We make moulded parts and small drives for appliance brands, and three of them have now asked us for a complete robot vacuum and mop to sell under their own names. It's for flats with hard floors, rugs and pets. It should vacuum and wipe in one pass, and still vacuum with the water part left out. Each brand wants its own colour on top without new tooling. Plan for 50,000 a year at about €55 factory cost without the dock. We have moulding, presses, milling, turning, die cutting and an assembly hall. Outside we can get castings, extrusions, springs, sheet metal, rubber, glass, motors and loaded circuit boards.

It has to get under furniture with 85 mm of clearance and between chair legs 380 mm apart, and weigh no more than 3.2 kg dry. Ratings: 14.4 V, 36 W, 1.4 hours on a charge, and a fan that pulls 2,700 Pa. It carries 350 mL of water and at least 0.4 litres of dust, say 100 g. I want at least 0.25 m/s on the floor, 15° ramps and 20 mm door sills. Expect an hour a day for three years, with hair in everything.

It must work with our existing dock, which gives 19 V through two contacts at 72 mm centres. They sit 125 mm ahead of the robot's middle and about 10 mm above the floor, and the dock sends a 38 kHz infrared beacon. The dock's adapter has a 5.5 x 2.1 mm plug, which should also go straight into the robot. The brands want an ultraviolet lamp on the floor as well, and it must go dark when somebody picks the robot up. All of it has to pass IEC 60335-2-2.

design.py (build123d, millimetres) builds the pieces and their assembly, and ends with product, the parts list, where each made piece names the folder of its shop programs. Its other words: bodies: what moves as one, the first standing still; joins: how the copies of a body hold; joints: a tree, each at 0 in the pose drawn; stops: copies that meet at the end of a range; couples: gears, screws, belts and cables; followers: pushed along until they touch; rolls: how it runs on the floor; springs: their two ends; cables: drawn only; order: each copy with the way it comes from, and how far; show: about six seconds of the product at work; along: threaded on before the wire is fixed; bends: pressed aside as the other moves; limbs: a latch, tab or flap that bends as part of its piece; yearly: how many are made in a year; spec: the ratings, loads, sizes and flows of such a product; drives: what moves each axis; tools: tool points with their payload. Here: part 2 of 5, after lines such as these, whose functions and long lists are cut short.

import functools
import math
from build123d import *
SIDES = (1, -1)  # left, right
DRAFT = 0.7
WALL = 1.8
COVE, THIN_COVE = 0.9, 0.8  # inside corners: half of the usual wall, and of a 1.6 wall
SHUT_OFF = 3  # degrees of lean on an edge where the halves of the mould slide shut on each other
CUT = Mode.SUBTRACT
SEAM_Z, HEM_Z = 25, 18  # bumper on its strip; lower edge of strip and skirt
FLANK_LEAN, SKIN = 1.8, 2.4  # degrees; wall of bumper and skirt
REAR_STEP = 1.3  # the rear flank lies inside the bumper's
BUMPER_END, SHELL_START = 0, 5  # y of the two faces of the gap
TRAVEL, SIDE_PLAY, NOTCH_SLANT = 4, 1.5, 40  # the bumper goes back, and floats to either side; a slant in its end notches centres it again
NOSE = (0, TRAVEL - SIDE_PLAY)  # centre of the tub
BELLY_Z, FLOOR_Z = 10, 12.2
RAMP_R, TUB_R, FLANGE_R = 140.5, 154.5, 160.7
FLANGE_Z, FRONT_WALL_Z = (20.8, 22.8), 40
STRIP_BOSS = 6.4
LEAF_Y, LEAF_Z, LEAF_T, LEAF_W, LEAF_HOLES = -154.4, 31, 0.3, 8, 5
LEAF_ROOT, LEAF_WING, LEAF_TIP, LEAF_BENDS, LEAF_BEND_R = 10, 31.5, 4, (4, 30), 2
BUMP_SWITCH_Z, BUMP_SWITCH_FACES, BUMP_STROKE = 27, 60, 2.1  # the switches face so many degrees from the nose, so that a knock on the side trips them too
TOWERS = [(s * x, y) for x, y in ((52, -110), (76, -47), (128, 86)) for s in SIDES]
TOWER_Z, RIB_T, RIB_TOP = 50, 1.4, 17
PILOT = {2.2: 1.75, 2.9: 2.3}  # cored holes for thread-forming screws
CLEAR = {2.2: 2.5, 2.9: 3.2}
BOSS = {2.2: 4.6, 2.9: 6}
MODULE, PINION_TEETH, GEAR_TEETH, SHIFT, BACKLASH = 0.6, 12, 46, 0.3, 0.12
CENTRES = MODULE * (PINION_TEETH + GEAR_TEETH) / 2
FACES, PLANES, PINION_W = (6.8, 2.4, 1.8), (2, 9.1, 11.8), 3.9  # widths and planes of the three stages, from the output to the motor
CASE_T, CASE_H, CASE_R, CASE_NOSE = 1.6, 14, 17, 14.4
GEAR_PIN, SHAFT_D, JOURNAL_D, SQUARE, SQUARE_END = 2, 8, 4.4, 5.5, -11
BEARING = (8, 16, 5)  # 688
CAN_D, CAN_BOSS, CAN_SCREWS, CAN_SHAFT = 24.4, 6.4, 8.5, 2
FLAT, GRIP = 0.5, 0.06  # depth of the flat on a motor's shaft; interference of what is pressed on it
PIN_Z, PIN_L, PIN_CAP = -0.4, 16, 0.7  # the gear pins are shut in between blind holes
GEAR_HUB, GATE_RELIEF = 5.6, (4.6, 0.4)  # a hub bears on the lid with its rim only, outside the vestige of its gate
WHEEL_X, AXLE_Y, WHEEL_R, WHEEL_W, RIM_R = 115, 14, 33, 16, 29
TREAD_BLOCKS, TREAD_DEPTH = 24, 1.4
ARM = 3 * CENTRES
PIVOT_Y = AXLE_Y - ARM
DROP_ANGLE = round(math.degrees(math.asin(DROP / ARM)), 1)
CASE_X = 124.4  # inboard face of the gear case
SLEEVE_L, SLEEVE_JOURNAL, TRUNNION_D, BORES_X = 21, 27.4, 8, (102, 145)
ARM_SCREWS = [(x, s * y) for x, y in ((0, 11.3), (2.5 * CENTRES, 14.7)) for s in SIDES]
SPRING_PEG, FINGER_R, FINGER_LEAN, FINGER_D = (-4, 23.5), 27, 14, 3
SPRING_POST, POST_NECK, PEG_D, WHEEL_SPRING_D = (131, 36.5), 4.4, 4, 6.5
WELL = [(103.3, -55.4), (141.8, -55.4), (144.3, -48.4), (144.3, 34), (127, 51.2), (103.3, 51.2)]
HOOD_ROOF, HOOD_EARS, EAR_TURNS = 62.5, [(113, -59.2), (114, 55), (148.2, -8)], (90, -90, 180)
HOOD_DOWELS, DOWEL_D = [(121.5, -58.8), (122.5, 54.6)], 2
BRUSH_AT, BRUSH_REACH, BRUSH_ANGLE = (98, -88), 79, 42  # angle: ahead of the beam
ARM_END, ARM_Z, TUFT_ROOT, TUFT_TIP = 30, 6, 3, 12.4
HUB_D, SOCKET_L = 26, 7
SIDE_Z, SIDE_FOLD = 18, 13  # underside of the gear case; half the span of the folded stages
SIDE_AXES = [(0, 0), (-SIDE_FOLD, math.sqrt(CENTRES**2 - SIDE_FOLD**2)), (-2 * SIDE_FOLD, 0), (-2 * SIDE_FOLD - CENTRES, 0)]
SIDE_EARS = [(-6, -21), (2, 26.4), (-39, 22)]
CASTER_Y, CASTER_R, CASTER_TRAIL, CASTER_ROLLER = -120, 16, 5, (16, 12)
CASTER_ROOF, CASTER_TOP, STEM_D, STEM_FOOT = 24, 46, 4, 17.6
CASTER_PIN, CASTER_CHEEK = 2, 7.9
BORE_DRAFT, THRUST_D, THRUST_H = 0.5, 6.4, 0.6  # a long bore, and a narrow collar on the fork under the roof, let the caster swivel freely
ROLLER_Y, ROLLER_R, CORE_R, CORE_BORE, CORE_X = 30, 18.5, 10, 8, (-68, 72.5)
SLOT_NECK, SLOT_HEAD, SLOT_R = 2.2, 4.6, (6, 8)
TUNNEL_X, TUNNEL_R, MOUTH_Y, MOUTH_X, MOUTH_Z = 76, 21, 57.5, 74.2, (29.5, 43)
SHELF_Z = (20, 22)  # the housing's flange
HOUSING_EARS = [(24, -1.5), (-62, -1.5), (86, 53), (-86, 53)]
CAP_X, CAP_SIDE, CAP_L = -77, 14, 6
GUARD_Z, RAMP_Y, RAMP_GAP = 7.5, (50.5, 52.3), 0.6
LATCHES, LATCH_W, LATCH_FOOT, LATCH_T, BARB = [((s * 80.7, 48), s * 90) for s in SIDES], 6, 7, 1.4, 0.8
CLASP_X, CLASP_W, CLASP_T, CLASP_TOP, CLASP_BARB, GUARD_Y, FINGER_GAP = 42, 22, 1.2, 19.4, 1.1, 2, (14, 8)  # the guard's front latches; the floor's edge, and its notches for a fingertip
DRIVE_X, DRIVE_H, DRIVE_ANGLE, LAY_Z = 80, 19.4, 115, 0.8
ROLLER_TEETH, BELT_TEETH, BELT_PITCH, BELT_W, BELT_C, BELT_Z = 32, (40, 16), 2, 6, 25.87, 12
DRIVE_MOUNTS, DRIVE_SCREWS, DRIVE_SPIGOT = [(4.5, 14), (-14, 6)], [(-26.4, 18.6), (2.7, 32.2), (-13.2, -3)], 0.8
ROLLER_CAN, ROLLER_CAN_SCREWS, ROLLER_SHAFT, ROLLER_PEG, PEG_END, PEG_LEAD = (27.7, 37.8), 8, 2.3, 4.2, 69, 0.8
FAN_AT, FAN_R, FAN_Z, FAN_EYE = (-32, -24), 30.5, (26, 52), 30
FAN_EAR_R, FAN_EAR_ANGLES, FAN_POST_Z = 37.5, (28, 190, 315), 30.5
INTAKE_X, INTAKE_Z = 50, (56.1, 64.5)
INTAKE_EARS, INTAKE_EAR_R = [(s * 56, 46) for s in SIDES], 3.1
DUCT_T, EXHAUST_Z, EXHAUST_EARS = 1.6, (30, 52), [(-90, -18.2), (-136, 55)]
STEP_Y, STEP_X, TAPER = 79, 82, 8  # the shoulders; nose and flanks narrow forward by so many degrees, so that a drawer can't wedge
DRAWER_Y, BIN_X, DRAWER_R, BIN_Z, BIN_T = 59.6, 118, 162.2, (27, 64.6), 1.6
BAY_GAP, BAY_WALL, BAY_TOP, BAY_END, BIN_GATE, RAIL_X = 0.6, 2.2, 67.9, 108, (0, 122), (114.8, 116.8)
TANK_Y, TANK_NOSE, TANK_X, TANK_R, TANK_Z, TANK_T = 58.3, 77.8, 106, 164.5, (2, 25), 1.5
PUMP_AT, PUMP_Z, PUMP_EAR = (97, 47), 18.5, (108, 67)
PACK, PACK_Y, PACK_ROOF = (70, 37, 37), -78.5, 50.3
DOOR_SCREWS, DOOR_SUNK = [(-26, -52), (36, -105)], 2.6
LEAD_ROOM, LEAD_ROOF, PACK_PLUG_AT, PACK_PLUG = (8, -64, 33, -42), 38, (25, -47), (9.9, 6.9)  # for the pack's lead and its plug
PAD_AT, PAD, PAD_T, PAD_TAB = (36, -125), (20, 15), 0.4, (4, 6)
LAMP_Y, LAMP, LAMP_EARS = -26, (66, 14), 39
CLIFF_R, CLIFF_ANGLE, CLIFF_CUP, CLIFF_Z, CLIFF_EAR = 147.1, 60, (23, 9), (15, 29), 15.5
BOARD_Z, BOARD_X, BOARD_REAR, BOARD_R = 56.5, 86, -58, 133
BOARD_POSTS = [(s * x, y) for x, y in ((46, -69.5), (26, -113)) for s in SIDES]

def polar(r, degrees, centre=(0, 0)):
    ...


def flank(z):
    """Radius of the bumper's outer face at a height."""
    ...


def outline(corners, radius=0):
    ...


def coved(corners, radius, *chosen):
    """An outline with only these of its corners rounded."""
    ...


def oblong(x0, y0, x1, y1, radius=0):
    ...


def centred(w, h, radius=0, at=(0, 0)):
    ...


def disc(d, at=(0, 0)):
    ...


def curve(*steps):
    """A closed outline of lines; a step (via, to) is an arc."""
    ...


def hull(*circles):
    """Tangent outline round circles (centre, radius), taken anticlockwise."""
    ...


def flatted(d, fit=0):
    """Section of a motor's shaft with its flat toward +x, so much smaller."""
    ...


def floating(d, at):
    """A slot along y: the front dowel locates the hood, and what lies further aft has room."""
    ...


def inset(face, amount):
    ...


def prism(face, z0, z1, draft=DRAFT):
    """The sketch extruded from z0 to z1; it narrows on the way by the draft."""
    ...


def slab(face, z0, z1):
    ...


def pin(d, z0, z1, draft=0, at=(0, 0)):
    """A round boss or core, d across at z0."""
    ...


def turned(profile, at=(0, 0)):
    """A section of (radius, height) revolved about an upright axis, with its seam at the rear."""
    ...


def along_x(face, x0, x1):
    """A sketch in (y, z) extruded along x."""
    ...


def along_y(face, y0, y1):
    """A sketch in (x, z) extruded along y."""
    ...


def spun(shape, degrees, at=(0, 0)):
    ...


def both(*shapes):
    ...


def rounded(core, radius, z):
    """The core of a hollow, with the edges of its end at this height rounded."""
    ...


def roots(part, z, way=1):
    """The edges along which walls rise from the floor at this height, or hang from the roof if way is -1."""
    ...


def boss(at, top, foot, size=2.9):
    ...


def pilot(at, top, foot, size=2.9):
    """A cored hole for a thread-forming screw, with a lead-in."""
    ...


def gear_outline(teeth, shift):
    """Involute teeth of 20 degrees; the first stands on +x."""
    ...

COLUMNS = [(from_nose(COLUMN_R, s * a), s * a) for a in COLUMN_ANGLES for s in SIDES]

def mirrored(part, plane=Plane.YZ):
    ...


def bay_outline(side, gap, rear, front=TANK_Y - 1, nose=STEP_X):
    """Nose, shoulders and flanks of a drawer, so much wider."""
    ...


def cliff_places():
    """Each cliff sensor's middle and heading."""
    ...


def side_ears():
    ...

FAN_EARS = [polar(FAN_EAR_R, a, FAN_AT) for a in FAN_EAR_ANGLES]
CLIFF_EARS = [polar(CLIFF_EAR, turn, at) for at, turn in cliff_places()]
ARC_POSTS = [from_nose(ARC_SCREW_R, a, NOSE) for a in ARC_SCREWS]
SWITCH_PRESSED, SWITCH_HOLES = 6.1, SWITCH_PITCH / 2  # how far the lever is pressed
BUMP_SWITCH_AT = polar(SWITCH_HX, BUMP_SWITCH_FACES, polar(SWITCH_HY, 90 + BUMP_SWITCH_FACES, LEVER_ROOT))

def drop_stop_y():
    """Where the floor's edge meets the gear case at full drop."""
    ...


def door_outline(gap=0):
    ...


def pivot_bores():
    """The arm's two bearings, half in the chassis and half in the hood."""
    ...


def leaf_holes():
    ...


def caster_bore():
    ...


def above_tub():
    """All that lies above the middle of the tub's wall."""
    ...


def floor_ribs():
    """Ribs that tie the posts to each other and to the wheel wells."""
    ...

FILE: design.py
def make_chassis():
    low, high = FLANGE_Z
    sunk, room = BELLY_Z + 1, STRIP_BOSS / 2 + 0.5
    inside = above_tub()
    posts = [(at, WHEEL_R, 2.9) for x, y in HOOD_EARS for at in ((x, y), (-x, y))]
    posts += [(at, SIDE_Z + CASE_H - CASE_T, 2.9) for at in side_ears()] + [(at, SHELF_Z[0], 2.9) for at in HOUSING_EARS]
    posts += [(at, EXHAUST_Z[0] - DUCT_T, 2.9) for at in EXHAUST_EARS] + [(at, FAN_POST_Z, 2.9) for at in FAN_EARS]
    posts += [(at, CLIFF_Z[1] - 1.6, 2.2) for at in CLIFF_EARS] + [(at, FRONT_WALL_Z, 2.2) for at in ARC_POSTS]
    posts += [(PUMP_EAR, PUMP_Z, 2.2)] + [((s * LAMP_EARS, LAMP_Y), 17.5, 2.2) for s in SIDES]
    with BuildPart() as chassis:
        # tub, flange and front wall
        foot = (TUB_R - 2.2, HEM_Z + 1.2)
        add(turned(coved([(0, BELLY_Z), (RAMP_R, BELLY_Z), (TUB_R - 0.1, HEM_Z), (TUB_R, low), (TUB_R, high), (TUB_R - 0.25, FRONT_WALL_Z), (TUB_R - 1.95, FRONT_WALL_Z),
                          foot, (RAMP_R - 0.6, FLOOR_Z), (0, FLOOR_Z)], COVE, foot), NOSE))
        add([prism(oblong(-170, WELL[0][1] - 2, 170, 170), WHEEL_R, 50, -1), prism(oblong(-170, 2, 170, 170), high, 50, -1)], mode=CUT)
        behind = oblong(-170, SHELL_START - 0.6, 170, 170)
        rim = (disc(2 * FLANGE_R, NOSE) - behind) + (disc(2 * (flank(high) - REAR_STEP - SKIN - 0.3)) & behind) - disc(2 * TUB_R - 2, NOSE)
        add(slab(rim.face(), low, high))
        notches = [oblong(x - room - SIDE_PLAY, y - room - 1.5, x + room + 8, y + room + TRAVEL + 1.5, room) - disc(2 * TUB_R + 0.6, NOSE) for (x, y), _ in COLUMNS[:4:2]]
        notches[0] -= spun(oblong(-20, STRIP_BOSS / 2 + BUMP_STROKE, 20, 30), BUMP_SWITCH_FACES, COLUMNS[0][0])  # takes a slanting knock before the switch does
        (x, y), r = COLUMNS[4][0], STRIP_BOSS / 2
        knee = (x - r * math.tan(math.radians(NOTCH_SLANT / 2)), y - r)
        root = polar(4.4, 180 - NOTCH_SLANT, knee)
        notches.append(outline([root, knee, (170, y - r), (170, y + r + TRAVEL), (root[0], y + r + TRAVEL)]))  # ends the bumper's travel both ways
        add(both(*[slab(n.face(), low, high) for n in notches]), mode=CUT)
        # seat of the leaf spring, and gaps for the bump switches
        add(prism(oblong(-LEAF_ROOT, LEAF_Y - 0.08, LEAF_ROOT, NOSE[1] - TUB_R + 1), high, LEAF_Z + 5))
        add(both(spun(prism(oblong(-12, -14, 12, 6), BUMP_SWITCH_Z - 1, 50, -1), BUMP_SWITCH_FACES, BUMP_SWITCH_AT)), mode=CUT)
        pegs = [turned([(0, sunk), (2.1, sunk), (1.9, BUMP_SWITCH_Z), (0.97, BUMP_SWITCH_Z), (0.97, BUMP_SWITCH_Z + 2.7), (0.7, BUMP_SWITCH_Z + 3.2), (0, BUMP_SWITCH_Z + 3.2)],
            polar(s * SWITCH_HOLES, BUMP_SWITCH_FACES, BUMP_SWITCH_AT)) for s in SIDES]
        # wheel wells, spring posts and side brush dishes
        well = prism(outline(WELL), WHEEL_R, sunk, -DRAFT) - prism(inset(outline(WELL), WALL), WHEEL_R, 0)
        shoulder, neck, tip = WHEEL_R + SPRING_PEG[1] - WHEEL_SPRING_D / 2 - 0.1, POST_NECK / 2, HOOD_ROOF + WALL - 0.2  # the hood holds the tip
        post = turned([(0, sunk), (3.2, sunk), (2.75, shoulder), (neck + 0.03, shoulder), (neck - 0.07, tip - 0.5), (neck - 0.5, tip), (0, tip)], SPRING_POST)
        stay = prism(centred(1.4, 8, at=(SPRING_POST[0], SPRING_POST[1] + 5)), WHEEL_R, sunk, -DRAFT)
        dish = turned([(0, sunk), (25, sunk), (16, SIDE_Z - 1.4), (0, SIDE_Z - 1.4)], BRUSH_AT)
        bay = prism(bay_outline(TANK_X, BAY_GAP + BAY_WALL, BAY_END), TANK_Z[1], sunk, -DRAFT) & prism(oblong(-170, TANK_Y, 170, 170), 30, 0, -DRAFT)
        rail = prism(oblong(RAIL_X[0], STEP_Y - 2, RAIL_X[1], BAY_END + 3), BIN_Z[0], sunk, -DRAFT)  # the bin slides on it, over the tank's flange
        rail -= along_x(outline([(BAY_END, BIN_Z[0]), (BAY_END + 5, BIN_Z[0] - 2.5), (BAY_END + 5, BIN_Z[0])]), 0, 170)
        webs = [spun(prism(oblong(0, -BOSS[2.9] / 2 + 0.4, 4.6, BOSS[2.9] / 2 - 0.4), WHEEL_R, sunk, -DRAFT), turn, at) for at, turn in zip(HOOD_EARS, EAR_TURNS)]
        webs.append(prism(outline([(141.6, -55), (143.6, -55), (151, -41), (144, -41)]), WHEEL_R - 0.2, sunk, -DRAFT))  # between the well and the tub
        tip = [(DOWEL_D / 2, WHEEL_R), (DOWEL_D / 2, WHEEL_R + 2.2), (DOWEL_D / 2 - 0.5, WHEEL_R + 2.8), (0, WHEEL_R + 2.8)]
        webs += [turned([(0, sunk), (2.15, sunk), (1.9, WHEEL_R), *tip], at) for at in HOOD_DOWELS]
        add([s & inside for s in [*both(well, post, stay, dish, rail, *pegs, *webs), bay]])
        add([boss(at, top, sunk, size) & inside for at, top, size in posts] + [pin(10.4, sunk, TOWER_Z, DRAFT, at) & inside for at in TOWERS])
        add(floor_ribs())
        # caster well, battery bay, board towers, pump saddle
        caster = (0, CASTER_Y)
        pack, lead, seat = centred(PACK[0] + 5, PACK[1] + 1.4, 2, (0, PACK_Y)), oblong(*LEAD_ROOM, 1.5), BELLY_Z + DOOR_SUNK + 1.6
        add([pin(2 * CASTER_R + 6.4, sunk, CASTER_ROOF + 2, 1, caster), pin(8, CASTER_ROOF, CASTER_TOP, 1, caster), slab(door_outline(2), sunk, FLOOR_Z + 1.6)])
        add([prism(inset(pack, -WALL), sunk, PACK_ROOF + WALL), prism(centred(14, 2, at=(PUMP_AT[0], PUMP_AT[1] + 8)), sunk, PUMP_Z - 3)])
        add([pin(8.4, sunk, BOARD_Z - 10, DRAFT, at) for at in BOARD_POSTS] + [boss(at, BOARD_Z, BOARD_Z - 10) for at in BOARD_POSTS])
        add([prism(inset(lead, -WALL), sunk, LEAD_ROOF + WALL), *[pin(12.6, sunk, seat + WALL, 1, at) + boss(at, seat + 10.2, sunk) for at in DOOR_SCREWS]])
        add([rounded(pin(2 * CASTER_R + 2.4, BELLY_Z, CASTER_ROOF, 1, caster), COVE, CASTER_ROOF), slab(door_outline(0.25), BELLY_Z, BELLY_Z + WALL),
            along_y(disc(12, (PUMP_AT[0], PUMP_Z)), PUMP_AT[1], PUMP_AT[1] + 12)], mode=CUT)
        add([rounded(prism(pack, BELLY_Z, PACK_ROOF), COVE, PACK_ROOF), caster_bore()], mode=CUT)
        add([pin(STEM_D + 1, CASTER_ROOF, CASTER_ROOF + 1, 30, caster), pin(STEM_D + 0.4, CASTER_TOP, CASTER_TOP - 1, 30, caster)], mode=CUT)  # lead the grip ring in
        add([rounded(prism(lead, BELLY_Z, LEAD_ROOF), COVE, LEAD_ROOF), slab(centred(PACK_PLUG[0] + 0.3, PACK_PLUG[1] + 0.3, at=PACK_PLUG_AT), LEAD_ROOF, LEAD_ROOF + WALL)], mode=CUT)
        add([pin(9, BELLY_Z, seat, 1, at) for at in DOOR_SCREWS], mode=CUT)
        add([pin(6.6, BELLY_Z, TOWER_Z - 2, DRAFT, at) for at in TOWERS] + [pin(5, BELLY_Z, BOARD_Z - 12, DRAFT, at) for at in BOARD_POSTS], mode=CUT)
        add([pin(CLEAR[2.9], TOWER_Z - 2, TOWER_Z, at=at) for at in TOWERS] + [pilot(at, BOARD_Z, BOARD_Z - 12) for at in BOARD_POSTS], mode=CUT)
        add([pilot(at, top, max(top - 6 * size, FLOOR_Z - 0.5 if math.dist(at, NOSE) < RAMP_R - 3 else HEM_Z + 1.5), size) for at, top,
            size in posts] + [pilot(at, seat, seat + 8.8) for at in DOOR_SCREWS], mode=CUT)
        # openings in the floor
        stop = drop_stop_y()
        wheel = outline([(105.7, -27), (123.6, -27), (123.6, stop), (133, stop), (133, -53), (140.1, -53), (141.9, -48), (141.9, 32.4), (124.6, 32.4), (124.6, 48.8), (105.7, 48.8)])
        add(both(slab(wheel, 0, HEM_Z + 2), turned([(0, 9), (23.6, 9), (15.2, SIDE_Z - 3.4), (7, SIDE_Z - 3.4), (7, SIDE_Z), (0, SIDE_Z)], BRUSH_AT), *pivot_bores()), mode=CUT)
        roller = outline([(-82, GUARD_Y), (82, GUARD_Y), (82, 16), (101.8, 16), (101.8, 42), (82, 42), (82, MOUTH_Y + 0.2), (-82, MOUTH_Y + 0.2), (-82, 40.5), (-92, 40.5), (-92, 19.5), (-82, 19.5)])
        roller += [centred(FINGER_GAP[0], 2 * FINGER_GAP[1], 3, (s * CLASP_X, GUARD_Y)) for s in SIDES]
        add([slab(roller.face(), 0, FLOOR_Z + 0.1), prism(bay_outline(TANK_X, BAY_GAP, 180), TANK_Z[1], 0), slab(centred(LAMP[0] + 0.6, LAMP[1] + 0.6, 2, (0, LAMP_Y)), 0, 14)], mode=CUT)
        add(prism(centred(11, 8, at=(PUMP_AT[0], STEP_Y - 2)), FLOOR_Z + 1, 30, -1), mode=CUT)  # for the pump's nozzle
        add(both(spun(prism(outline(clip_barb(0.15)), TANK_Z[1], 0), -TAPER, (STEP_X, STEP_Y))), mode=CUT)
        add([spun(slab(centred(CLIFF_CUP[0] - 2, CLIFF_CUP[1] - 2, 1), 0, 22), turn, at) for at, turn in cliff_places()], mode=CUT)
        add([spun(prism(centred(CLIFF_CUP[0] + 0.3, CLIFF_CUP[1] + 0.3, 1), CLIFF_Z[0], 22, -1), turn, at) for at, turn in cliff_places()], mode=CUT)
        add(both(*[slab(centred(1.2, PAD_TAB[0] + 0.3, at=(PAD_AT[0] + s * (PAD[0] / 2 - 0.45), PAD_AT[1])), 0, 14) for s in SIDES]), mode=CUT)
        add(leaf_holes(), mode=CUT)
    return chassis.part


def make_battery_door():
    with BuildPart() as door:
        add([slab(door_outline(), 0, WALL), *[pin(8.6, WALL, DOOR_SUNK + 1.6, 1, at) for at in DOOR_SCREWS]])
        add([pin(6, 0, DOOR_SUNK, 1, at) for at in DOOR_SCREWS], mode=CUT)  # the screws' heads are sunk, so that they catch no threshold
        with Locations(*DOOR_SCREWS):
            Hole(CLEAR[2.9] / 2)
        add([slab(centred(1.4, PACK[1] - 6, at=(s * (PACK[0] / 2 + 1), PACK_Y)), WALL, WALL + 3) for s in SIDES])  # locate the pack
    return door.part


def folded(thickness, radius, steps):
    """Section of a strip that starts along +x with its metal on the +y side; steps are (length, bend toward +y)."""
    here, heading, lower, upper = (0, 0), 0, [(0, 0)], [(0, thickness)]
    for length, bend in steps:
        here = polar(length, heading, here)
        lower.append(here)
        upper.append(polar(thickness, heading + 90, here))
        if bend:
            r = radius + thickness if bend > 0 else -radius
            centre = polar(r, heading + 90, here)
            for side, rho in ((lower, r), (upper, r - thickness)):
                side.append(tuple(polar(rho, heading - 90 + bend * f, centre) for f in (0.5, 1)))
            here, heading = lower[-1][1], heading + bend
    ends = [p[1] if isinstance(p[0], tuple) else p for p in upper]
    back = [(p[0], before) if isinstance(p[0], tuple) else before for p, before in zip(upper[:0:-1], ends[-2::-1])]
    return curve(*lower, ends[-1], *back)


def make_bumper_leaf():
    with BuildPart() as leaf:
        add(both(along_y(folded(LEAF_T, LEAF_BEND_R, [(LEAF_ROOT, LEAF_BENDS[0]), (LEAF_WING, -LEAF_BENDS[1]), (LEAF_TIP, 0)]), -LEAF_W / 2, LEAF_W / 2)))
        with Locations(*[(s * LEAF_HOLES, 0) for s in SIDES]):
            Hole(CLEAR[2.2] / 2)
    return leaf.part


def make_charging_pad():
    with BuildPart() as pad:
        flat = PAD[0] / 2 - 2 * PAD_T
        add(slab(centred(2 * flat - 1, PAD[1], 1.5), 0, PAD_T))
        add(both(along_y(folded(PAD_T, PAD_T, [(flat, 90), (PAD_TAB[1], 0)]), -PAD_TAB[0] / 2, PAD_TAB[0] / 2)))
    return pad.part


# ---- Caster
def caster_pin_hole():
    """Through the left cheek, with a way in for the pin's head."""
    axle = (CASTER_TRAIL, CASTER_ROLLER[0] / 2)
    return along_x(disc(CASTER_PIN - 0.08, axle), CASTER_ROLLER[1] / 2, CASTER_CHEEK) + along_x(disc(3.3, axle), CASTER_CHEEK, CASTER_R)


def make_caster_fork():
    rim, chin = CASTER_ROOF - 2, 4.5
    pocket = centred(CASTER_ROLLER[1] + 1, CASTER_ROLLER[0] + 1.6, 2, (0, CASTER_TRAIL))
    dome = lambda t: turned(curve((0, chin + t), (9 - t / 2, chin + t), ((13.6 - t, 8.2 + t / 2), (CASTER_R - 0.2 - t, 14)), (CASTER_R - t, rim), (0, rim)))
    with BuildPart() as fork:
        add(dome(0))
        add(dome(1.6) - prism(inset(pocket, -1.8), 0, STEM_FOOT + 1.6) - prism(oblong(-8.2, 4, 8.2, 20), 0, STEM_FOOT + 1.6), mode=CUT)
        add([pin(8, STEM_FOOT, CASTER_ROOF - THRUST_H, 1), pin(THRUST_D, CASTER_ROOF, CASTER_ROOF - THRUST_H, -30)])
        add([prism(pocket, 0, STEM_FOOT), pin(STEM_D - 0.05, STEM_FOOT, CASTER_ROOF)], mode=CUT)
        add(both(caster_pin_hole()), mode=CUT)
    return fork.part


def make_caster_roller():
    r, w = CASTER_ROLLER[0] / 2, CASTER_ROLLER[1] / 2
    with BuildPart() as roller:
        add(turned(curve((1.1, -w), (2.4, -w), (2.5, -0.8), (r - 2.7, -0.8), (r - 2.5, -w + 0.3), (r - 1.3, -w + 0.3), ((r, 0), (r - 1.3, w - 0.3)),
                         (r - 2.5, w - 0.3), (r - 2.7, 0.8), (2.5, 0.8), (2.4, w), (1.1, w))))
    return roller.part


CASTER_PIN_L = 16.5


def make_caster_pin():
    """Knurled under its head."""
    r = CASTER_PIN / 2
    with BuildPart() as axle:
        add(turned([(0, -0.7), (1.5, -0.7), (1.5, 0), (r, 0), (r, CASTER_PIN_L - 0.3), (r - 0.3, CASTER_PIN_L), (0, CASTER_PIN_L)]))
    return axle.part


STEM_GROOVE, STEM_L = CASTER_TOP + 0.2 - STEM_FOOT, 31.5
RING_CORD, GROOVE_D, GROOVE_W = 0.7, 3.2, 1  # for an O-ring 3 x 0.7, which the bore squeezes by 29% as it passes


def make_caster_stem():
    r = STEM_D / 2
    with BuildPart() as stem:
        add(turned([(0, -1.2), (3, -1.2), (3, 0), (r, 0), (r, STEM_GROOVE), (GROOVE_D / 2, STEM_GROOVE), (GROOVE_D / 2, STEM_GROOVE + GROOVE_W),
            (r, STEM_GROOVE + GROOVE_W), (r, STEM_L - 0.4), (r - 0.4, STEM_L), (0, STEM_L)]))
    return stem.part


# ---- Gears of the wheels and side brushes. z runs across the gear case, from its outer face.
def make_pinion():
    with BuildPart() as pinion:
        add(slab(gear_outline(PINION_TEETH, SHIFT), 0, PINION_W))
        add(slab(flatted(CAN_SHAFT, GRIP), 0, PINION_W), mode=CUT)
    return pinion.part


def compound_gear(stage):
    """The pinion of one stage, under the wheel of the next."""
    step, width = PLANES[stage + 1] - PLANES[stage], FACES[stage + 1]
    with BuildPart() as gear:
        add(slab(gear_outline(GEAR_TEETH, -SHIFT), step, step + width))
        add([slab(gear_outline(PINION_TEETH, SHIFT), -0.1, step), pin(GEAR_HUB, step + width, step + width + 0.25)])
        Hole(GEAR_PIN / 2 + 0.07)
    return gear.part


def make_second_gear():
    return compound_gear(0)


def make_first_gear():
    return compound_gear(1)


def make_output_gear():
    low, high, web, hollow = PLANES[0], PLANES[0] + FACES[0], MODULE * (GEAR_TEETH - 2.5 - 2 * SHIFT) - 3.2, 2.3
    with BuildPart() as gear:
        add(slab(gear_outline(GEAR_TEETH, -SHIFT), low, high))
        add([pin(web, low, low + hollow), pin(web, high - hollow, high)], mode=CUT)
        add(turned([(0, -BEARING[2] + 0.1), (SHAFT_D / 2 - 0.3, -BEARING[2] + 0.1), (SHAFT_D / 2, -BEARING[2] + 0.5), (SHAFT_D / 2, 0), (4.9, 0), (4.95, low), (5, low + hollow + 0.1), (2.8, low + hollow + 0.1),
                    (2.68, CASE_H - 0.2), (JOURNAL_D / 2, CASE_H - 0.2), (JOURNAL_D / 2, CASE_H + CASE_T), (0, CASE_H + CASE_T)]))
        add(prism(centred(SQUARE, SQUARE, 0.8), -BEARING[2] + 0.1, SQUARE_END))
        add([pilot((0, 0), SQUARE_END, 1), pin(2.4, CASE_H + CASE_T, 2.2, DRAFT)], mode=CUT)
    return gear.part


def square_socket(mouth, floor):
    return prism(centred(SQUARE + 0.1, SQUARE + 0.1, 0.6), mouth, floor)


# ---- Wheel arms. x runs from the pivot to the axle, y up, z outboard.
ARM_AXES = [(ARM - k * CENTRES, 0) for k in range(4)]  # output, second gear, first gear, motor


def arm_outline():
    return hull(((0, 0), CASE_NOSE), (ARM_AXES[2], CASE_R), (ARM_AXES[0], CASE_R), (ARM_AXES[2], CASE_R))


def spring_lug():
    return hull((SPRING_PEG, PEG_D / 2 + 1.4), ((-1.5, 9), 5))


def gear_seats(axes):
    """Thrust pads of the two compound gears in a case, and the caps over their pins."""
    return [pin(5, CASE_T, PLANES[0] - 0.2, at=axes[1]), pin(5, CASE_T, PLANES[1] - 0.2, 1, axes[2]), *[pin(4.4, 0, PIN_Z - PIN_CAP, at=at) for at in axes[1:3]]]


LID_SEATS = (PLANES[1] + FACES[1] + 0.4, CASE_H)


def lid_seats(axes):
    return [pin(GEAR_HUB + 0.1, CASE_H, LID_SEATS[0], 1, axes[1]), *[pin(4.4, CASE_H + CASE_T, PIN_Z + PIN_L + 0.2 + PIN_CAP, at=at) for at in axes[1:3]]]


def lid_bores(axes):
    """Blind holes for the two gear pins, each with a relief for its gear's gate."""
    return [pin(GEAR_PIN + 0.04, z, PIN_Z + PIN_L + 0.2, at=at) + pin(GATE_RELIEF[0], z, z + GATE_RELIEF[1], at=at) for at, z in zip(axes[1:3], LID_SEATS)]


def make_left_gear_case():
    axle, finger = ARM_AXES[0], polar(FINGER_R, 90 + FINGER_LEAN)
    r, journal, seat = CAN_D / 2, SLEEVE_JOURNAL / 2, BEARING[1] / 2 - 0.045
    with BuildPart() as case:
        add([prism(arm_outline(), 0, CASE_H), slab(spring_lug(), 0, 2)])
        add(prism(inset(arm_outline(), 1.9), CASE_T, CASE_H, -DRAFT), mode=CUT)
        add([*gear_seats(ARM_AXES), pin(PEG_D, 2, CASE_H + CASE_T - 0.2, DRAFT, SPRING_PEG), *[pin(4.2, CASE_H, CASE_T, -DRAFT, at) for at in ARM_SCREWS]])
        fillet([edge for edge in roots(case.part, CASE_T) if not edge.is_closed], THIN_COVE)
        # sleeve round the motor, with the journal and the finger for the lift switch
        add(turned([(r + 0.1, 0), (CASE_NOSE - 0.05, 0), (CASE_NOSE - 0.3, 2.1 - SLEEVE_L), (journal, 2.1 - SLEEVE_L), (journal - 0.03, -SLEEVE_L), (r + 0.36, -SLEEVE_L)]))
        add(turned([(seat, 0), (seat + 1.7, 0), (seat + 1.6, -BEARING[2]), (seat + 0.4, -BEARING[2]), (seat, -2.8)], axle))  # the bearing can't leave it: wheel and gear clamp the inner ring
        rings = ShapeList(roots(case.part, 0, -1)).filter_by(GeomType.CIRCLE)
        fillet([edge for edge in rings if BEARING[1] / 2 < edge.radius < journal], THIN_COVE - 0.1)  # inside the sleeve, and round the bearing's boss
        add(prism(hull((finger, FINGER_D / 2), (polar(CASE_NOSE - 0.9, 90 + FINGER_LEAN), 1.2)), 0, -15))
        add([pin(13.6, 0, CASE_T, at=axle), pin(CAN_BOSS + 0.1, 0, CASE_T), *[pin(2.3, 0, CASE_T, at=(s * CAN_SCREWS, 0)) for s in SIDES]], mode=CUT)
        add([pin(GEAR_PIN - 0.06, PIN_Z, CASE_H, at=at) for at in ARM_AXES[1:3]] + [pilot(at, CASE_H, 3, 2.2) for at in ARM_SCREWS], mode=CUT)
    return case.part


def make_right_gear_case():
    return mirrored(make_left_gear_case(), Plane.XZ)


def make_left_gear_lid():
    top = CASE_H + CASE_T
    with BuildPart() as lid:
        add([slab(inset(arm_outline(), 0.15), CASE_H, top), slab(spring_lug(), CASE_H, top), *lid_seats(ARM_AXES)])
        add(turned([(0, top), (5.5, top), (5.4, top + 2.2), (TRUNNION_D / 2, top + 2.2), (TRUNNION_D / 2, top + 4.2), (TRUNNION_D / 2 - 0.4, top + 4.6), (0, top + 4.6)]))
        add([pin(5, CASE_H, top + 3.2, 1), pin(JOURNAL_D + 0.2, CASE_H, top, at=ARM_AXES[0])], mode=CUT)
        add(lid_bores(ARM_AXES) + [pin(CLEAR[2.2], CASE_H, top, at=at) for at in ARM_SCREWS], mode=CUT)
        add(pin(PEG_D + 0.1, CASE_H, top, at=SPRING_PEG), mode=CUT)  # backs the far end of the spring's peg, with room: only the gear pins locate the lid
    return lid.part


def make_right_gear_lid():
    return mirrored(make_left_gear_lid(), Plane.XZ)


WHEEL_MID = WHEEL_X - CASE_X


def rim_form():
    """The rim's outside, with keys that the tyre is moulded round."""
    half = WHEEL_W / 2
    band = turned([(0, WHEEL_MID - half), (RIM_R - 0.15, WHEEL_MID - half), (RIM_R, WHEEL_MID), (RIM_R - 0.15, WHEEL_MID + half), (0, WHEEL_MID + half)])
    return band + [spun(slab(centred(2, 6, at=(RIM_R, 0)), WHEEL_MID - 1, WHEEL_MID + 1), 30 * k) for k in range(12)]


def make_wheel():
    near, far, web = WHEEL_MID + WHEEL_W / 2, WHEEL_MID - WHEEL_W / 2, SQUARE_END - 0.2
    with BuildPart() as wheel:
        add(rim_form())
        add([pin(2 * RIM_R - 3.8, near, web, 1), pin(2 * RIM_R - 3.8, far, web - WALL, 1)], mode=CUT)
        add([pin(10, -BEARING[2], web, -1), turned([(10.4, web), (12, web), (11.8, near), (10.6, near)]), turned([(3.3, web - WALL), (4.9, web - WALL), (4.8, far + 1), (3.4, far + 1)])])
        add([spun(prism(oblong(4.2, -0.65, RIM_R - 1, 0.65), web - WALL, far + 1), 60 * k) for k in range(6)])
        fillet(roots(wheel.part, web) + roots(wheel.part, web - WALL, -1), COVE)
        add([square_socket(-BEARING[2], web), pin(CLEAR[2.9], web, web - WALL)], mode=CUT)
    return wheel.part


def make_tyre():
    half, root, pitch = WHEEL_W / 2, WHEEL_R - TREAD_DEPTH, 360 / TREAD_BLOCKS
    with BuildPart() as tyre:
        add(turned([(0, WHEEL_MID - half), (WHEEL_R - 1, WHEEL_MID - half), (WHEEL_R - 0.12, WHEEL_MID - half + 1), (WHEEL_R, WHEEL_MID),
            (WHEEL_R - 0.12, WHEEL_MID + half - 1), (WHEEL_R - 1, WHEEL_MID + half), (0, WHEEL_MID + half)]))
        groove = outline([(root, -1.1), (WHEEL_R + 1, -1.7), (WHEEL_R + 1, 1.7), (root, 1.1)])
        add([spun(prism(groove, WHEEL_MID + s * 0.6, WHEEL_MID + s * half, -1), pitch * (k + 0.25 * s)) for k in range(TREAD_BLOCKS) for s in SIDES], mode=CUT)
        add(rim_form(), mode=CUT)
    return tyre.part


LIFT_SWITCH_AT = (WHEEL_X, PIVOT_Y + FINGER_R * math.sin(math.radians(DROP_ANGLE - FINGER_LEAN)) + FINGER_D / 2 + SWITCH_PRESSED)


def make_left_hood():
    arch = lambda gap, x0, x1, plan: along_x(disc(2 * (WHEEL_R + gap), (AXLE_Y, WHEEL_R)), 100, 130) & prism(plan & oblong(x0, -60, x1, 60), WHEEL_R, 75)
    outer, inner = outline(WELL), inset(outline(WELL), WALL)
    with BuildPart() as hood:
        add([prism(outer, WHEEL_R, HOOD_ROOF + WALL), arch(1.3 + WALL, 100, CASE_X + 2.4, outer)])
        add([slab(hull((at, 3.7), (polar(2.5, a, at), 3.6)), WHEEL_R, WHEEL_R + 2) for at, a in zip(HOOD_EARS, EAR_TURNS)])
        add([slab(hull((at, 2.8), (polar(2.5, a, at), 2.7)), WHEEL_R, WHEEL_R + 2) for at, a in zip(HOOD_DOWELS, EAR_TURNS)])
        room, vault = prism(inner, WHEEL_R, HOOD_ROOF), arch(1.3, 100, CASE_X + 0.6, inner)
        core = (room + vault).solid()
        add(core.fillet(COVE, [edge for edge in core.edges() if edge.center().Z > WHEEL_R + 1 and not edge.is_interior]), mode=CUT)
        add(prism(centred(1.6, 16, at=(CASE_X + 1.4, AXLE_Y)), WHEEL_R + CASE_R, HOOD_ROOF + 1, -DRAFT))  # the arm's upper stop
        x, y = LIFT_SWITCH_AT
        add([turned([(0, HOOD_ROOF), (0.97, HOOD_ROOF), (0.97, HOOD_ROOF - 2.7), (0.7, HOOD_ROOF - 3.2), (0, HOOD_ROOF - 3.2)], (x + s * SWITCH_HOLES, y)) for s in SIDES])
        add([*pivot_bores(), slab(centred(14, 6, 2, (x, y + 5)), HOOD_ROOF - 1, 70)], mode=CUT)
        holes = [disc(DOWEL_D + 0.1, HOOD_DOWELS[0]), floating(DOWEL_D + 0.1, HOOD_DOWELS[1]), disc(CLEAR[2.9], HOOD_EARS[0]), *[floating(CLEAR[2.9], at) for at in HOOD_EARS[1:]]]
        add([slab(hole, WHEEL_R, WHEEL_R + 2) for hole in holes], mode=CUT)
        add([prism(floating(POST_NECK + 0.1, SPRING_POST), HOOD_ROOF + WALL, HOOD_ROOF, -DRAFT), prism(floating(POST_NECK + 1.1, SPRING_POST), HOOD_ROOF, HOOD_ROOF + 0.6, 45)], mode=CUT)
        slot = oblong(SPRING_POST[0] - WHEEL_SPRING_D / 2 - 0.3, PIVOT_Y + SPRING_PEG[0], SPRING_POST[0] + WHEEL_SPRING_D / 2 + 0.3, SPRING_POST[1] - POST_NECK / 2 - 3.5, 1.5)
        add(slab(slot, HOOD_ROOF, HOOD_ROOF + WALL), mode=CUT)  # the spring is hooked on through it, once the hood has closed the arm's bearings
    return hood.part


def make_right_hood():
    return mirrored(make_left_hood())


def make_wheel_spring():
    with BuildPart() as spring:
        Cylinder(WHEEL_SPRING_D / 2, WHEEL_SPRING_L, align=(Align.CENTER, Align.CENTER, Align.MIN))
        Hole(WHEEL_SPRING_D / 2 - WHEEL_SPRING_WIRE)
    return spring.part


WHEEL_SPRING_Y = (PIVOT_Y + SPRING_PEG[0] - PEG_D / 2, SPRING_POST[1] + POST_NECK / 2)  # inside its hooks, which bear on the far sides of peg and post
WHEEL_SPRING_L, WHEEL_SPRING_WIRE = WHEEL_SPRING_Y[1] - WHEEL_SPRING_Y[0], 0.9


def side_outline():
    return hull((SIDE_AXES[0], CASE_R), (SIDE_AXES[1], CASE_R), (SIDE_AXES[3], CASE_NOSE), (SIDE_AXES[2], CASE_R))


def side_flange(z0, z1):
    return [slab(side_outline(), z0, z1), *[slab(hull((at, 3.6), ((at[0] * 0.7 - 5, at[1] * 0.5), 4.5)), z0, z1) for at in SIDE_EARS]]


def make_left_side_case():
    with BuildPart() as case:
        add([prism(side_outline(), CASE_H - CASE_T, 0), *side_flange(CASE_H - CASE_T, CASE_H), pin(13.2, 0, 0.2 - BEARING[2], 1)])
        add(rounded(prism(inset(side_outline(), CASE_T), CASE_H, CASE_T), THIN_COVE, CASE_T), mode=CUT)
        add(gear_seats(SIDE_AXES))
        add([pin(10.2, -0.1, CASE_T), pin(SHAFT_D + 0.2, 0, -BEARING[2], -0.55)], mode=CUT)
        add([pin(GEAR_PIN - 0.06, PIN_Z, CASE_H, at=at) for at in SIDE_AXES[1:3]] + [pin(CLEAR[2.9], 0, CASE_H, at=at) for at in SIDE_EARS], mode=CUT)
    return case.part


def make_right_side_case():
    return mirrored(make_left_side_case())


def make_left_side_lid():
    top, motor = CASE_H + CASE_T, SIDE_AXES[3]
    with BuildPart() as lid:
        add([*side_flange(CASE_H, top), *lid_seats(SIDE_AXES)])
        add([pin(JOURNAL_D + 0.2, CASE_H, top), pin(CAN_BOSS + 0.1, CASE_H, top, at=motor), *[pin(2.3, CASE_H, top, at=(motor[0], s * CAN_SCREWS)) for s in SIDES]], mode=CUT)
        add(lid_bores(SIDE_AXES) + [pin(CLEAR[2.9], CASE_H, top, at=at) for at in SIDE_EARS], mode=CUT)
    return lid.part


def make_right_side_lid():
    return mirrored(make_left_side_lid())


def tuft_socket():
    return along_x(disc(TUFT_ROOT - 0.1, (0, ARM_Z)), ARM_END - SOCKET_L, ARM_END)


HUB_SEAT = SIDE_Z + SQUARE_END  # the shaft's end


def hub_blank():
    """The hub as moulded."""
    r, top, foot = HUB_D / 2, SIDE_Z - BEARING[2], ARM_Z - 3
    arm = Solid.make_cone(2.9, 2.5, ARM_END - r + 2, Plane((r - 2, 0, ARM_Z), x_dir=(0, 1, 0), z_dir=(1, 0, 0)))
    with BuildPart() as hub:
        add(turned([(0, HUB_SEAT - 1.6), (3.1, HUB_SEAT - 1.6), (3.2, foot), (r - 2, foot), (r, ARM_Z), (r - 0.3, top - 2),
            (r - 2.6, top - 2), (r - 2.8, ARM_Z), (5.6, ARM_Z), (5.4, top), (0, top)]))
        add([spun(arm, 120 * k) for k in range(3)])
        add([square_socket(top, HUB_SEAT), pin(CLEAR[2.9], 0, top)], mode=CUT)
    return hub.part


def make_brush_hub():
    with BuildPart() as hub:
        add(hub_blank())
        add([spun(tuft_socket(), 120 * k) for k in range(3)], mode=CUT)
    return hub.part


def make_tuft():
    """Nylon bristles that spread and droop to the floor."""
    mid, half, strands = (ARM_END + BRUSH_REACH) / 2, TUFT_TIP / 2, 5
    ends = []
    for k in range(strands):
        y = -half + k * TUFT_TIP / strands
        ends += [(BRUSH_REACH - 0.3, y + 0.15), (BRUSH_REACH - 0.3, y + TUFT_TIP / strands - 0.15), (mid + 6, (y + TUFT_TIP / strands) * 0.5)]
    plan = curve((ARM_END, -1.9), ((mid, -2.9), ends[0]), *ends[1:-1], ((mid, 2.9), (ARM_END, 1.9)))
    side = curve((ARM_END, ARM_Z - 1.6), ((mid, 2.6), (BRUSH_REACH, 0.1)), (BRUSH_REACH, 1.7), ((mid, 5.2), (ARM_END, ARM_Z + 1.6)))
    with BuildPart() as tuft:
        add(slab(plan, -1, 10))
        add(along_y(side, -10, 10), mode=Mode.INTERSECT)
        add(along_x(disc(TUFT_ROOT, (0, ARM_Z)), ARM_END - SOCKET_L, ARM_END))
    return tuft.part


# ---- Roller, housing and guard. The roller's pieces have its axis along z, which lies along the robot's x.
def tunnel_section(gap, roof):
    centre, r = (ROLLER_Y, ROLLER_R), TUNNEL_R + gap
    return curve((ROLLER_Y - r - 0.15, 5), polar(r, 179, centre), (polar(r, 138, centre), polar(r, 97, centre)), (70, roof + 2), (70, 5))


def mouth(gap=0):
    """The way from the tunnel into the bin; it is open below, where the guard's ramp closes it."""
    return prism(oblong(-MOUTH_X + gap, 50, MOUTH_X - gap, 62), MOUTH_Z[1], 0, -SHUT_OFF)


def drive_holes(reach=0):
    mounts = [along_x(disc(PILOT[2.2], (ROLLER_Y + y, ROLLER_R + z)), TUNNEL_X - 0.5, DRIVE_X + DRIVE_SPIGOT + reach) for y, z in DRIVE_MOUNTS]
    return [along_x(disc(13.8, (ROLLER_Y, ROLLER_R)), TUNNEL_X - 0.5, DRIVE_X + reach), *mounts]

def make_roller_housing():
    low, high = SHELF_Z
    front, end = ROLLER_Y - TUNNEL_R - 2, TUNNEL_X + 2
    plan = oblong(-end, front, end, MOUTH_Y)
    cap_end, cap_top = CAP_X - 2 * CAP_L - 0.5, ROLLER_R + CAP_SIDE / 2 + 0.1
    pocket = lambda t: oblong(cap_end - t, ROLLER_Y - CAP_SIDE / 2 - 0.1 - t, -TUNNEL_X + 3, ROLLER_Y + CAP_SIDE / 2 + 0.1 + t, 1 + t)
    with BuildPart() as housing:
        add([prism(plan, low, BELLY_Z), prism(plan, low, 60) & along_x(tunnel_section(2, MOUTH_Z[1] + 2), -90, 90)])
        add([prism(pocket(WALL), low, BELLY_Z), rounded(prism(pocket(WALL), low, cap_top + WALL), COVE + WALL / 2, cap_top + WALL)])
        fillet([edge for edge in housing.edges() if edge.center().X < -TUNNEL_X and edge.is_interior], COVE)  # round the root of the cap's pocket
        add(prism(oblong(-STEP_X + 0.6, MOUTH_Y - 2.2, STEP_X - 0.6, MOUTH_Y), low, INTAKE_Z[0] - 4))  # front wall of the drawer's bay
        add(slab(oblong(-70, 0.6, 70, front + 1), low, high))
        fillet([edge for edge in housing.edges().filter_by(Axis.X) if edge.length > TUNNEL_X and edge.is_interior], COVE)  # at the front shelf and the bay's wall
        shelves = both(oblong(end - 1, 43.6, STEP_X + 0.4, MOUTH_Y - 0.4))
        shelves += [hull((at, 3.6), (polar(3.5, 90 if at[1] < 10 else 180 * (at[0] > 0), at), 3.5)) for at in HOUSING_EARS]
        add([slab(s, low, high) for s in shelves])
        add([along_x(disc(5, (ROLLER_Y + y, ROLLER_R + z)), end - 1, DRIVE_X + DRIVE_SPIGOT) for y, z in DRIVE_MOUNTS] + [boss(at, INTAKE_Z[0] - DUCT_T, MOUTH_Z[1] - 1, 2.2) for at in INTAKE_EARS])
        room = prism(oblong(-TUNNEL_X - 0.1, 0, TUNNEL_X + 0.1, MOUTH_Y - 1.9), 5, 60) & along_x(tunnel_section(0, MOUTH_Z[1]), -90, 90)
        room = room.solid().fillet(COVE, [edge for edge in room.edges() if abs(edge.center().X) > MOUTH_X and edge.center().Z > BELLY_Z])
        add([room, mouth(), rounded(prism(pocket(0), cap_top, 0, -DRAFT), THIN_COVE, cap_top), *drive_holes()], mode=CUT)
        add([pin(CLEAR[2.9], low, high, at=at) for at in HOUSING_EARS] + [pilot(at, INTAKE_Z[0] - DUCT_T, MOUTH_Z[1] + 2, 2.2) for at in INTAKE_EARS], mode=CUT)
        add(at_guard_latches(slab(oblong(0.05 - LATCH_W / 2, -0.15, LATCH_W / 2 - 0.05, LATCH_T + BARB + 0.3), low, high)), mode=CUT)  # they locate the guard fore and aft
    return housing.part


def tapered(section, width):
    """A section in (y, z) that rises from the guard's underside, so wide at its foot; the mould's halves shut along its sides."""
    return along_x(section, -width, width) & prism(centred(width, 40), GUARD_Z, 30, SHUT_OFF)


def at_guard_latches(shape):
    return [spun(shape, turn, at) for at, turn in LATCHES]


def guard_clasp():
    """A hairpin spring with two square barbs that stand on the chassis' floor. A fingertip presses its free leg aft to let it go."""
    face, back, seat = GUARD_Y + 0.1, ROLLER_Y - TUNNEL_R - 2.02, FLOOR_Z + 0.05
    pin_section = outline([(back, GUARD_Z), (back - 0.15, CLASP_TOP), (face + 0.9, CLASP_TOP), (face, seat), (face + 0.06, GUARD_Z), (face + CLASP_T - 0.06, GUARD_Z), (face + CLASP_T, seat),
        (face + CLASP_T + 0.75, CLASP_TOP - CLASP_T), (back - CLASP_T - 0.14, CLASP_TOP - CLASP_T), (back - CLASP_T, GUARD_Z)])
    barb = outline([(face + 0.7, seat), (face + 0.7, seat + 4.4), (GUARD_Y - CLASP_BARB, seat + 0.6), (GUARD_Y - CLASP_BARB, seat)])
    barbs = both(along_x(barb, FINGER_GAP[0] / 2, CLASP_W) & tapered(barb, CLASP_W))
    return spun(tapered(pin_section, CLASP_W) + barbs, 0, (CLASP_X, 0))


def make_roller_guard():
    top = SHELF_Z[1] + 0.05
    barb = [(0.5, top + 3), (-BARB, top + 0.9), (-BARB, top + 0.45), (-0.1, top - 0.06)]  # the rear pair: ramps of 30 degrees in and 55 out
    latch = tapered(outline([(0.1, GUARD_Z), (LATCH_T + 0.2, GUARD_Z), (LATCH_T, top + 3), *barb]), LATCH_FOOT)
    (y0, y1), sill = RAMP_Y, MOUTH_Z[0]
    ramp = outline([(y0 - 0.2, GUARD_Z), (y1, GUARD_Z), (y1 + 0.2, sill - 6.6), (MOUTH_Y - 1.7, sill - 3.2), (MOUTH_Y - 1.7, sill - 4.6),
        (MOUTH_Y - 0.1, sill - 4.6), (MOUTH_Y - 0.15, sill), (MOUTH_Y - 1.6, sill), (y0 + 0.1, sill - 5.8)])
    cap_back, seat = CAP_X - CAP_L, ROLLER_R - CAP_SIDE / 2 - 0.1
    with BuildPart() as guard:
        add([slab(oblong(-79.6, 3.2, 79.6, y1, 1), GUARD_Z, BELLY_Z), slab(oblong(-91, 21, -78, 39, 1.5), GUARD_Z, BELLY_Z)])
        add([slab(f, GUARD_Z, BELLY_Z) for f in (oblong(-TUNNEL_X + 2, 12.4, TUNNEL_X - 1, 47.6, 2), *[centred(CLASP_W + 2, 11.6, at=(s * CLASP_X, 0)) for s in SIDES])], mode=CUT)
        add(both(guard_clasp()))
        add([along_x(ramp, -80, 80) & mouth(RAMP_GAP), *at_guard_latches(latch)])
        add([slab(oblong(cap_back, ROLLER_Y - 5, CAP_X, ROLLER_Y + 5), BELLY_Z, seat),
            prism(oblong(cap_back - 2.2, ROLLER_Y - 6, cap_back - 0.1, ROLLER_Y + 6), BELLY_Z, ROLLER_R - 3.5)])  # hold the bearing cap
    return guard.part


LIP = (140, 13, 1)


def make_guard_lip():
    with BuildPart() as lip:
        add(slab(centred(LIP[0], LIP[1], 1), 0, LIP[2]))
    return lip.part


def tee(gap, tip, tip_w):
    """Section of a blade's or brush strip's foot, or of its slot."""
    neck, head, r0, r1 = SLOT_NECK / 2 - gap, SLOT_HEAD / 2 - gap, SLOT_R[0] + gap, SLOT_R[1] - gap
    half = [(r0, head), (r1, head), (r1, neck), (CORE_R + 0.5, neck), (tip, tip_w / 2)]
    return outline([*half, *[(x, -y) for x, y in half[::-1]]])


def core_section():
    return (disc(2 * CORE_R) - [centred(CORE_BORE, CORE_BORE), *[spun(tee(0, 12, SLOT_NECK), 90 * k) for k in range(4)], *[disc(4.4, polar(CORE_R, 45 + 90 * k)) for k in range(4)]]).face()


CORE_L = CORE_X[1] - CORE_X[0]


def make_roller_core():
    with BuildPart() as core:
        extrude(core_section(), CORE_L, dir=(0, 0, 1))
    return core.part


def blade_section():
    return tee(0.08, ROLLER_R - 0.05, 1)


def make_roller_blade():
    with BuildPart() as blade:
        extrude(blade_section(), CORE_L - 0.2, dir=(0, 0, 1))
    return blade.part


def make_brush_strip():
    """Tufts in a spine; they lean so as to form a chevron."""
    tufts = 21
    with BuildPart() as strip:
        add(slab(tee(0.08, CORE_R + 0.8, SLOT_NECK - 0.16), 0, CORE_L - 0.2))
        for k in range(tufts):
            way = Vector(*polar(1, (abs(k - tufts // 2) - 5) * 6), 0)
            add(Solid.make_cone(0.7, 2, ROLLER_R - CORE_R - 0.45, Plane((CORE_R + 0.2, 0, CORE_L * (k + 0.5) / tufts), z_dir=way)))  # 1 mm longer until the floor bends them
    return strip.part


END_T, PLUG_L, FELT_T = 1.5, 8, 1


def roller_plug():
    """Flange and square plug of a roller end; the plug points to -z."""
    return [pin(2 * CORE_R, 0, END_T), prism(centred(CORE_BORE + 0.06, CORE_BORE + 0.06, 0.8), 0, -PLUG_L, 0.55)]


def make_drive_end():
    with BuildPart() as end:
        add(roller_plug())
        add(prism(centred(ROLLER_PEG + 0.2, ROLLER_PEG + 0.2, 0.4), END_T, 1.5 - PLUG_L), mode=CUT)
        chamfer(end.faces().sort_by(Axis.Z)[-1].inner_wires()[0].edges(), PEG_LEAD)
    return end.part


IDLE_HUB = CORE_X[0] - CAP_X - FELT_T
ROLLER_PIN_L = CAP_L - 2 + FELT_T + IDLE_HUB


def make_idle_end():
    with BuildPart() as end:
        add([*roller_plug(), pin(8, END_T, IDLE_HUB, 1)])
        add([pin(2.92, IDLE_HUB, 0), pin(4.6, -PLUG_L, 0, 1)], mode=CUT)
    return end.part


def make_roller_pin():
    """Knurled where it sits in the idle end."""
    with BuildPart() as shaft:
        add(turned([(0, -1.2), (2.4, -1.2), (2.4, 0), (1.5, 0), (1.5, ROLLER_PIN_L - 0.4), (1.1, ROLLER_PIN_L), (0, ROLLER_PIN_L)]))
    return shaft.part


def make_bearing_cap():
    with BuildPart() as cap:
        add(prism(centred(CAP_SIDE, CAP_SIDE, 1.5), CAP_L, 0))
        add([pin(5.96, 2, CAP_L), prism(centred(CAP_SIDE - 3.2, CAP_SIDE - 3.2, 1), 0, CAP_L - 1.6, 1) - pin(8.6, CAP_L, 2, 1)], mode=CUT)
    return cap.part


def ring(outer, inner, height):
    with BuildPart() as part:
        with BuildSketch():
            Circle(outer / 2)
            Circle(inner / 2, mode=CUT)
        extrude(amount=height)
    return part.part


IDLE_FELT, DRIVE_FELT = (12, 3.2, FELT_T), (18, 6.4, FELT_T)


def make_idle_felt():
    return ring(*IDLE_FELT)


def make_drive_felt():
    return ring(*DRIVE_FELT)


# ---- Roller drive: a belt from the motor to a layshaft, then a spur pair. x is the robot's y, y is up.
LAY_AT = polar(MODULE * (PINION_TEETH + ROLLER_TEETH) / 2, DRIVE_ANGLE)
DRIVE_MOTOR_AT = polar(BELT_C, DRIVE_ANGLE, LAY_AT)
ROLLER_GEAR_Z, DRIVE_BUSH = 5.4, (6, 10, 8)
BELT_BACK, BELT_LAND, BELT_TOOTH = 0.38, 0.25, 0.7  # GT2


def drive_outline():
    return hull(((0, 0), 12.4), (LAY_AT, 16.4), (DRIVE_MOTOR_AT, 13.6), (LAY_AT, 16.4))


def drive_motor_screws():
    return [polar(s * ROLLER_CAN_SCREWS, DRIVE_ANGLE + 90, DRIVE_MOTOR_AT) for s in SIDES]


def make_drive_case():
    spigot = TUNNEL_X - DRIVE_X + 0.3
    with BuildPart() as case:
        add([prism(drive_outline(), DRIVE_H, 0), pin(13.6, 0, spigot, DRAFT), *[pin(4.8, DRIVE_H, 0, DRAFT, at) for at in DRIVE_SCREWS]])
        add(rounded(prism(inset(drive_outline(), 1.7), DRIVE_H, WALL), THIN_COVE, WALL) - [pin(4.4, DRIVE_H, 0, -DRAFT, at) for at in DRIVE_SCREWS], mode=CUT)
        add([pin(13.6, WALL, ROLLER_GEAR_Z - 0.4, 1), pin(6.4, WALL, ROLLER_GEAR_Z - 0.3, 1, LAY_AT), *[pin(6.4, WALL, WALL + DRIVE_SPIGOT, at=at) for at in DRIVE_MOUNTS]])
        add([pin(DRIVE_BUSH[1] + 0.05, ROLLER_GEAR_Z, ROLLER_GEAR_Z - 0.1 - DRIVE_BUSH[2], 0.52), pin(7, spigot, 0),
            pin(2.96, LAY_Z, DRIVE_H, at=LAY_AT), pin(10.1, 0, WALL, at=DRIVE_MOTOR_AT)], mode=CUT)
        add([pin(2.8, 0, WALL, at=at) for at in drive_motor_screws()] + [pilot(at, DRIVE_H, 10, 2.2) for at in DRIVE_SCREWS], mode=CUT)
        add([pin(5.2, 0, DRIVE_SPIGOT, at=at) + pin(CLEAR[2.2], 0, WALL + DRIVE_SPIGOT, at=at) for at in DRIVE_MOUNTS], mode=CUT)
    return case.part


def make_drive_lid():
    top = DRIVE_H + CASE_T
    with BuildPart() as lid:
        add([slab(drive_outline(), DRIVE_H, top), pin(6, top, top + LAY_Z, at=LAY_AT), *[pin(5.2, DRIVE_H, top, at=at) for at in DRIVE_SCREWS]])
        add(pin(3, DRIVE_H, ROLLER_GEAR_Z + 4.4, DRAFT, polar(3.6, DRIVE_ANGLE + 180)))  # keeps the roller gear in its bush
        add([pin(3.05, DRIVE_H, top - 0.1, at=LAY_AT), *[pin(CLEAR[2.2], DRIVE_H, top, at=at) for at in DRIVE_SCREWS]], mode=CUT)
    return lid.part


def make_roller_gear():
    z, neck, tip = ROLLER_GEAR_Z, CORE_X[1] + END_T + FELT_T - DRIVE_X, PEG_END - DRIVE_X
    with BuildPart() as gear:
        add([slab(gear_outline(ROLLER_TEETH, -SHIFT), z, z + 4.2), pin(DRIVE_BUSH[0] - 0.14, z, neck, 0.52), prism(centred(ROLLER_PEG, ROLLER_PEG, 1), neck, tip, 1)])
        chamfer(gear.faces().sort_by(Axis.Z)[0].edges(), PEG_LEAD)
        add([turned([(5.6, z + 4.2), (7.2, z + 4.2), (7.2, z + 2), (5.6, z + 2)]), pin(2.8, z + 4.2, neck + 1, DRAFT)], mode=CUT)
    return gear.part


def pulley_teeth(teeth):
    r = teeth * BELT_PITCH / (2 * math.pi) - BELT_LAND
    steps = []
    for k in range(teeth):
        a, half = k * 360 / teeth, math.degrees(0.7 / r)
        steps += [polar(r, a - half), (polar(r - BELT_TOOTH - 0.06, a), polar(r, a + half))]
    return curve(*steps)


def make_layshaft_pulley():
    low, high, r = BELT_Z - 0.3, BELT_Z + BELT_W + 0.6, BELT_TEETH[0] * BELT_PITCH / (2 * math.pi)
    with BuildPart() as pulley:
        add([slab(gear_outline(PINION_TEETH, SHIFT), ROLLER_GEAR_Z - 0.2, low - 1.4), pin(2 * r + 1.6, low - 1.4, low), slab(pulley_teeth(BELT_TEETH[0]), low, high)])
        add(pin(2 * r - 5, high, low + 0.4, 1), mode=CUT)
        add(pin(6.2, low, DRIVE_H - 0.15, 1))
        fillet(roots(pulley.part, low + 0.4), COVE)
        Hole(1.58)
    return pulley.part


def make_motor_pulley():
    low, high = BELT_Z - 0.3, BELT_Z + BELT_W + 0.3
    with BuildPart() as pulley:
        add([pin(6.4, low, low - 3, 1), slab(pulley_teeth(BELT_TEETH[1]), low, high), pin(12.4, high, high + 0.9)])
        add(slab(flatted(ROLLER_SHAFT, GRIP), low - 3, high + 0.9), mode=CUT)
    return pulley.part


def belt_point(s, h):
    """The point s along the belt, clockwise from the top of the large pulley, and h outside its pitch line."""
    r1, r2 = (n * BELT_PITCH / (2 * math.pi) for n in BELT_TEETH)
    a = math.asin((r1 - r2) / BELT_C)
    run, wrap = BELT_C * math.cos(a), r2 * (math.pi - 2 * a)
    if s < run:
        return (r1 + h) * math.sin(a) + s * math.cos(a), (r1 + h) * math.cos(a) - s * math.sin(a)
    if s < run + wrap:
        return polar(r2 + h, math.degrees(math.pi / 2 - a - (s - run) / r2), (BELT_C, 0))
    if s < 2 * run + wrap:
        return BELT_C + (r2 + h) * math.sin(a) - (s - run - wrap) * math.cos(a), -(r2 + h) * math.cos(a) - (s - run - wrap) * math.sin(a)
    return polar(r1 + h, math.degrees(a - math.pi / 2 - (s - 2 * run - wrap) / r1))


def make_belt():
    r1, r2 = (n * BELT_PITCH / (2 * math.pi) + BELT_BACK for n in BELT_TEETH)
    tooth = [(-0.66, 0), (-0.42, 0.47), (0, BELT_TOOTH), (0.42, 0.47), (0.66, 0)]
    with BuildPart() as belt:
        add(slab(hull(((0, 0), r1), ((BELT_C, 0), r2)), 0, BELT_W))
        add(slab(outline([belt_point((k + 0.5) * BELT_PITCH + u, -BELT_LAND - depth) for k in range(55) for u, depth in tooth]), 0, BELT_W), mode=CUT)
    return belt.part


# ---- Ducts
def intake_outline(t, rear):
    """Plan of the intake duct's inside, so much wider."""
    r, x = FAN_EYE / 2 + 2 + t, INTAKE_X + t
    plan = curve((x, rear), (-x, rear), (-x, FAN_AT[1] + 6), polar(r, 180, FAN_AT), (polar(r, 245, FAN_AT), polar(r, 310, FAN_AT)), (x - 18, 27 - t / 2), (x, 51 - t / 2))
    return plan.fillet_2d(6, [v for v in plan.vertices() if v.Y < rear - 1])


INTAKE_FACE = MOUTH_Y - 0.5


def make_intake_duct():
    low, high = INTAKE_Z
    with BuildPart() as duct:
        flange = oblong(-INTAKE_X - 6, MOUTH_Y - 2, INTAKE_X + 6, INTAKE_FACE)
        add([prism(intake_outline(DUCT_T, INTAKE_FACE - 0.15), low - DUCT_T, high), prism(flange, low - DUCT_T, high), prism(flange, low - DUCT_T, low - 3.6)])
        add([slab(hull((at, INTAKE_EAR_R), ((at[0] * 0.84, at[1] + 3), 3)), low - DUCT_T, low) for at in INTAKE_EARS])
        add([rounded(prism(intake_outline(0, 70), high, low), THIN_COVE, low), pin(FAN_EYE, low - DUCT_T, low, at=FAN_AT), *[pin(CLEAR[2.2], low - DUCT_T, low, at=at) for at in INTAKE_EARS]], mode=CUT)
    return duct.part
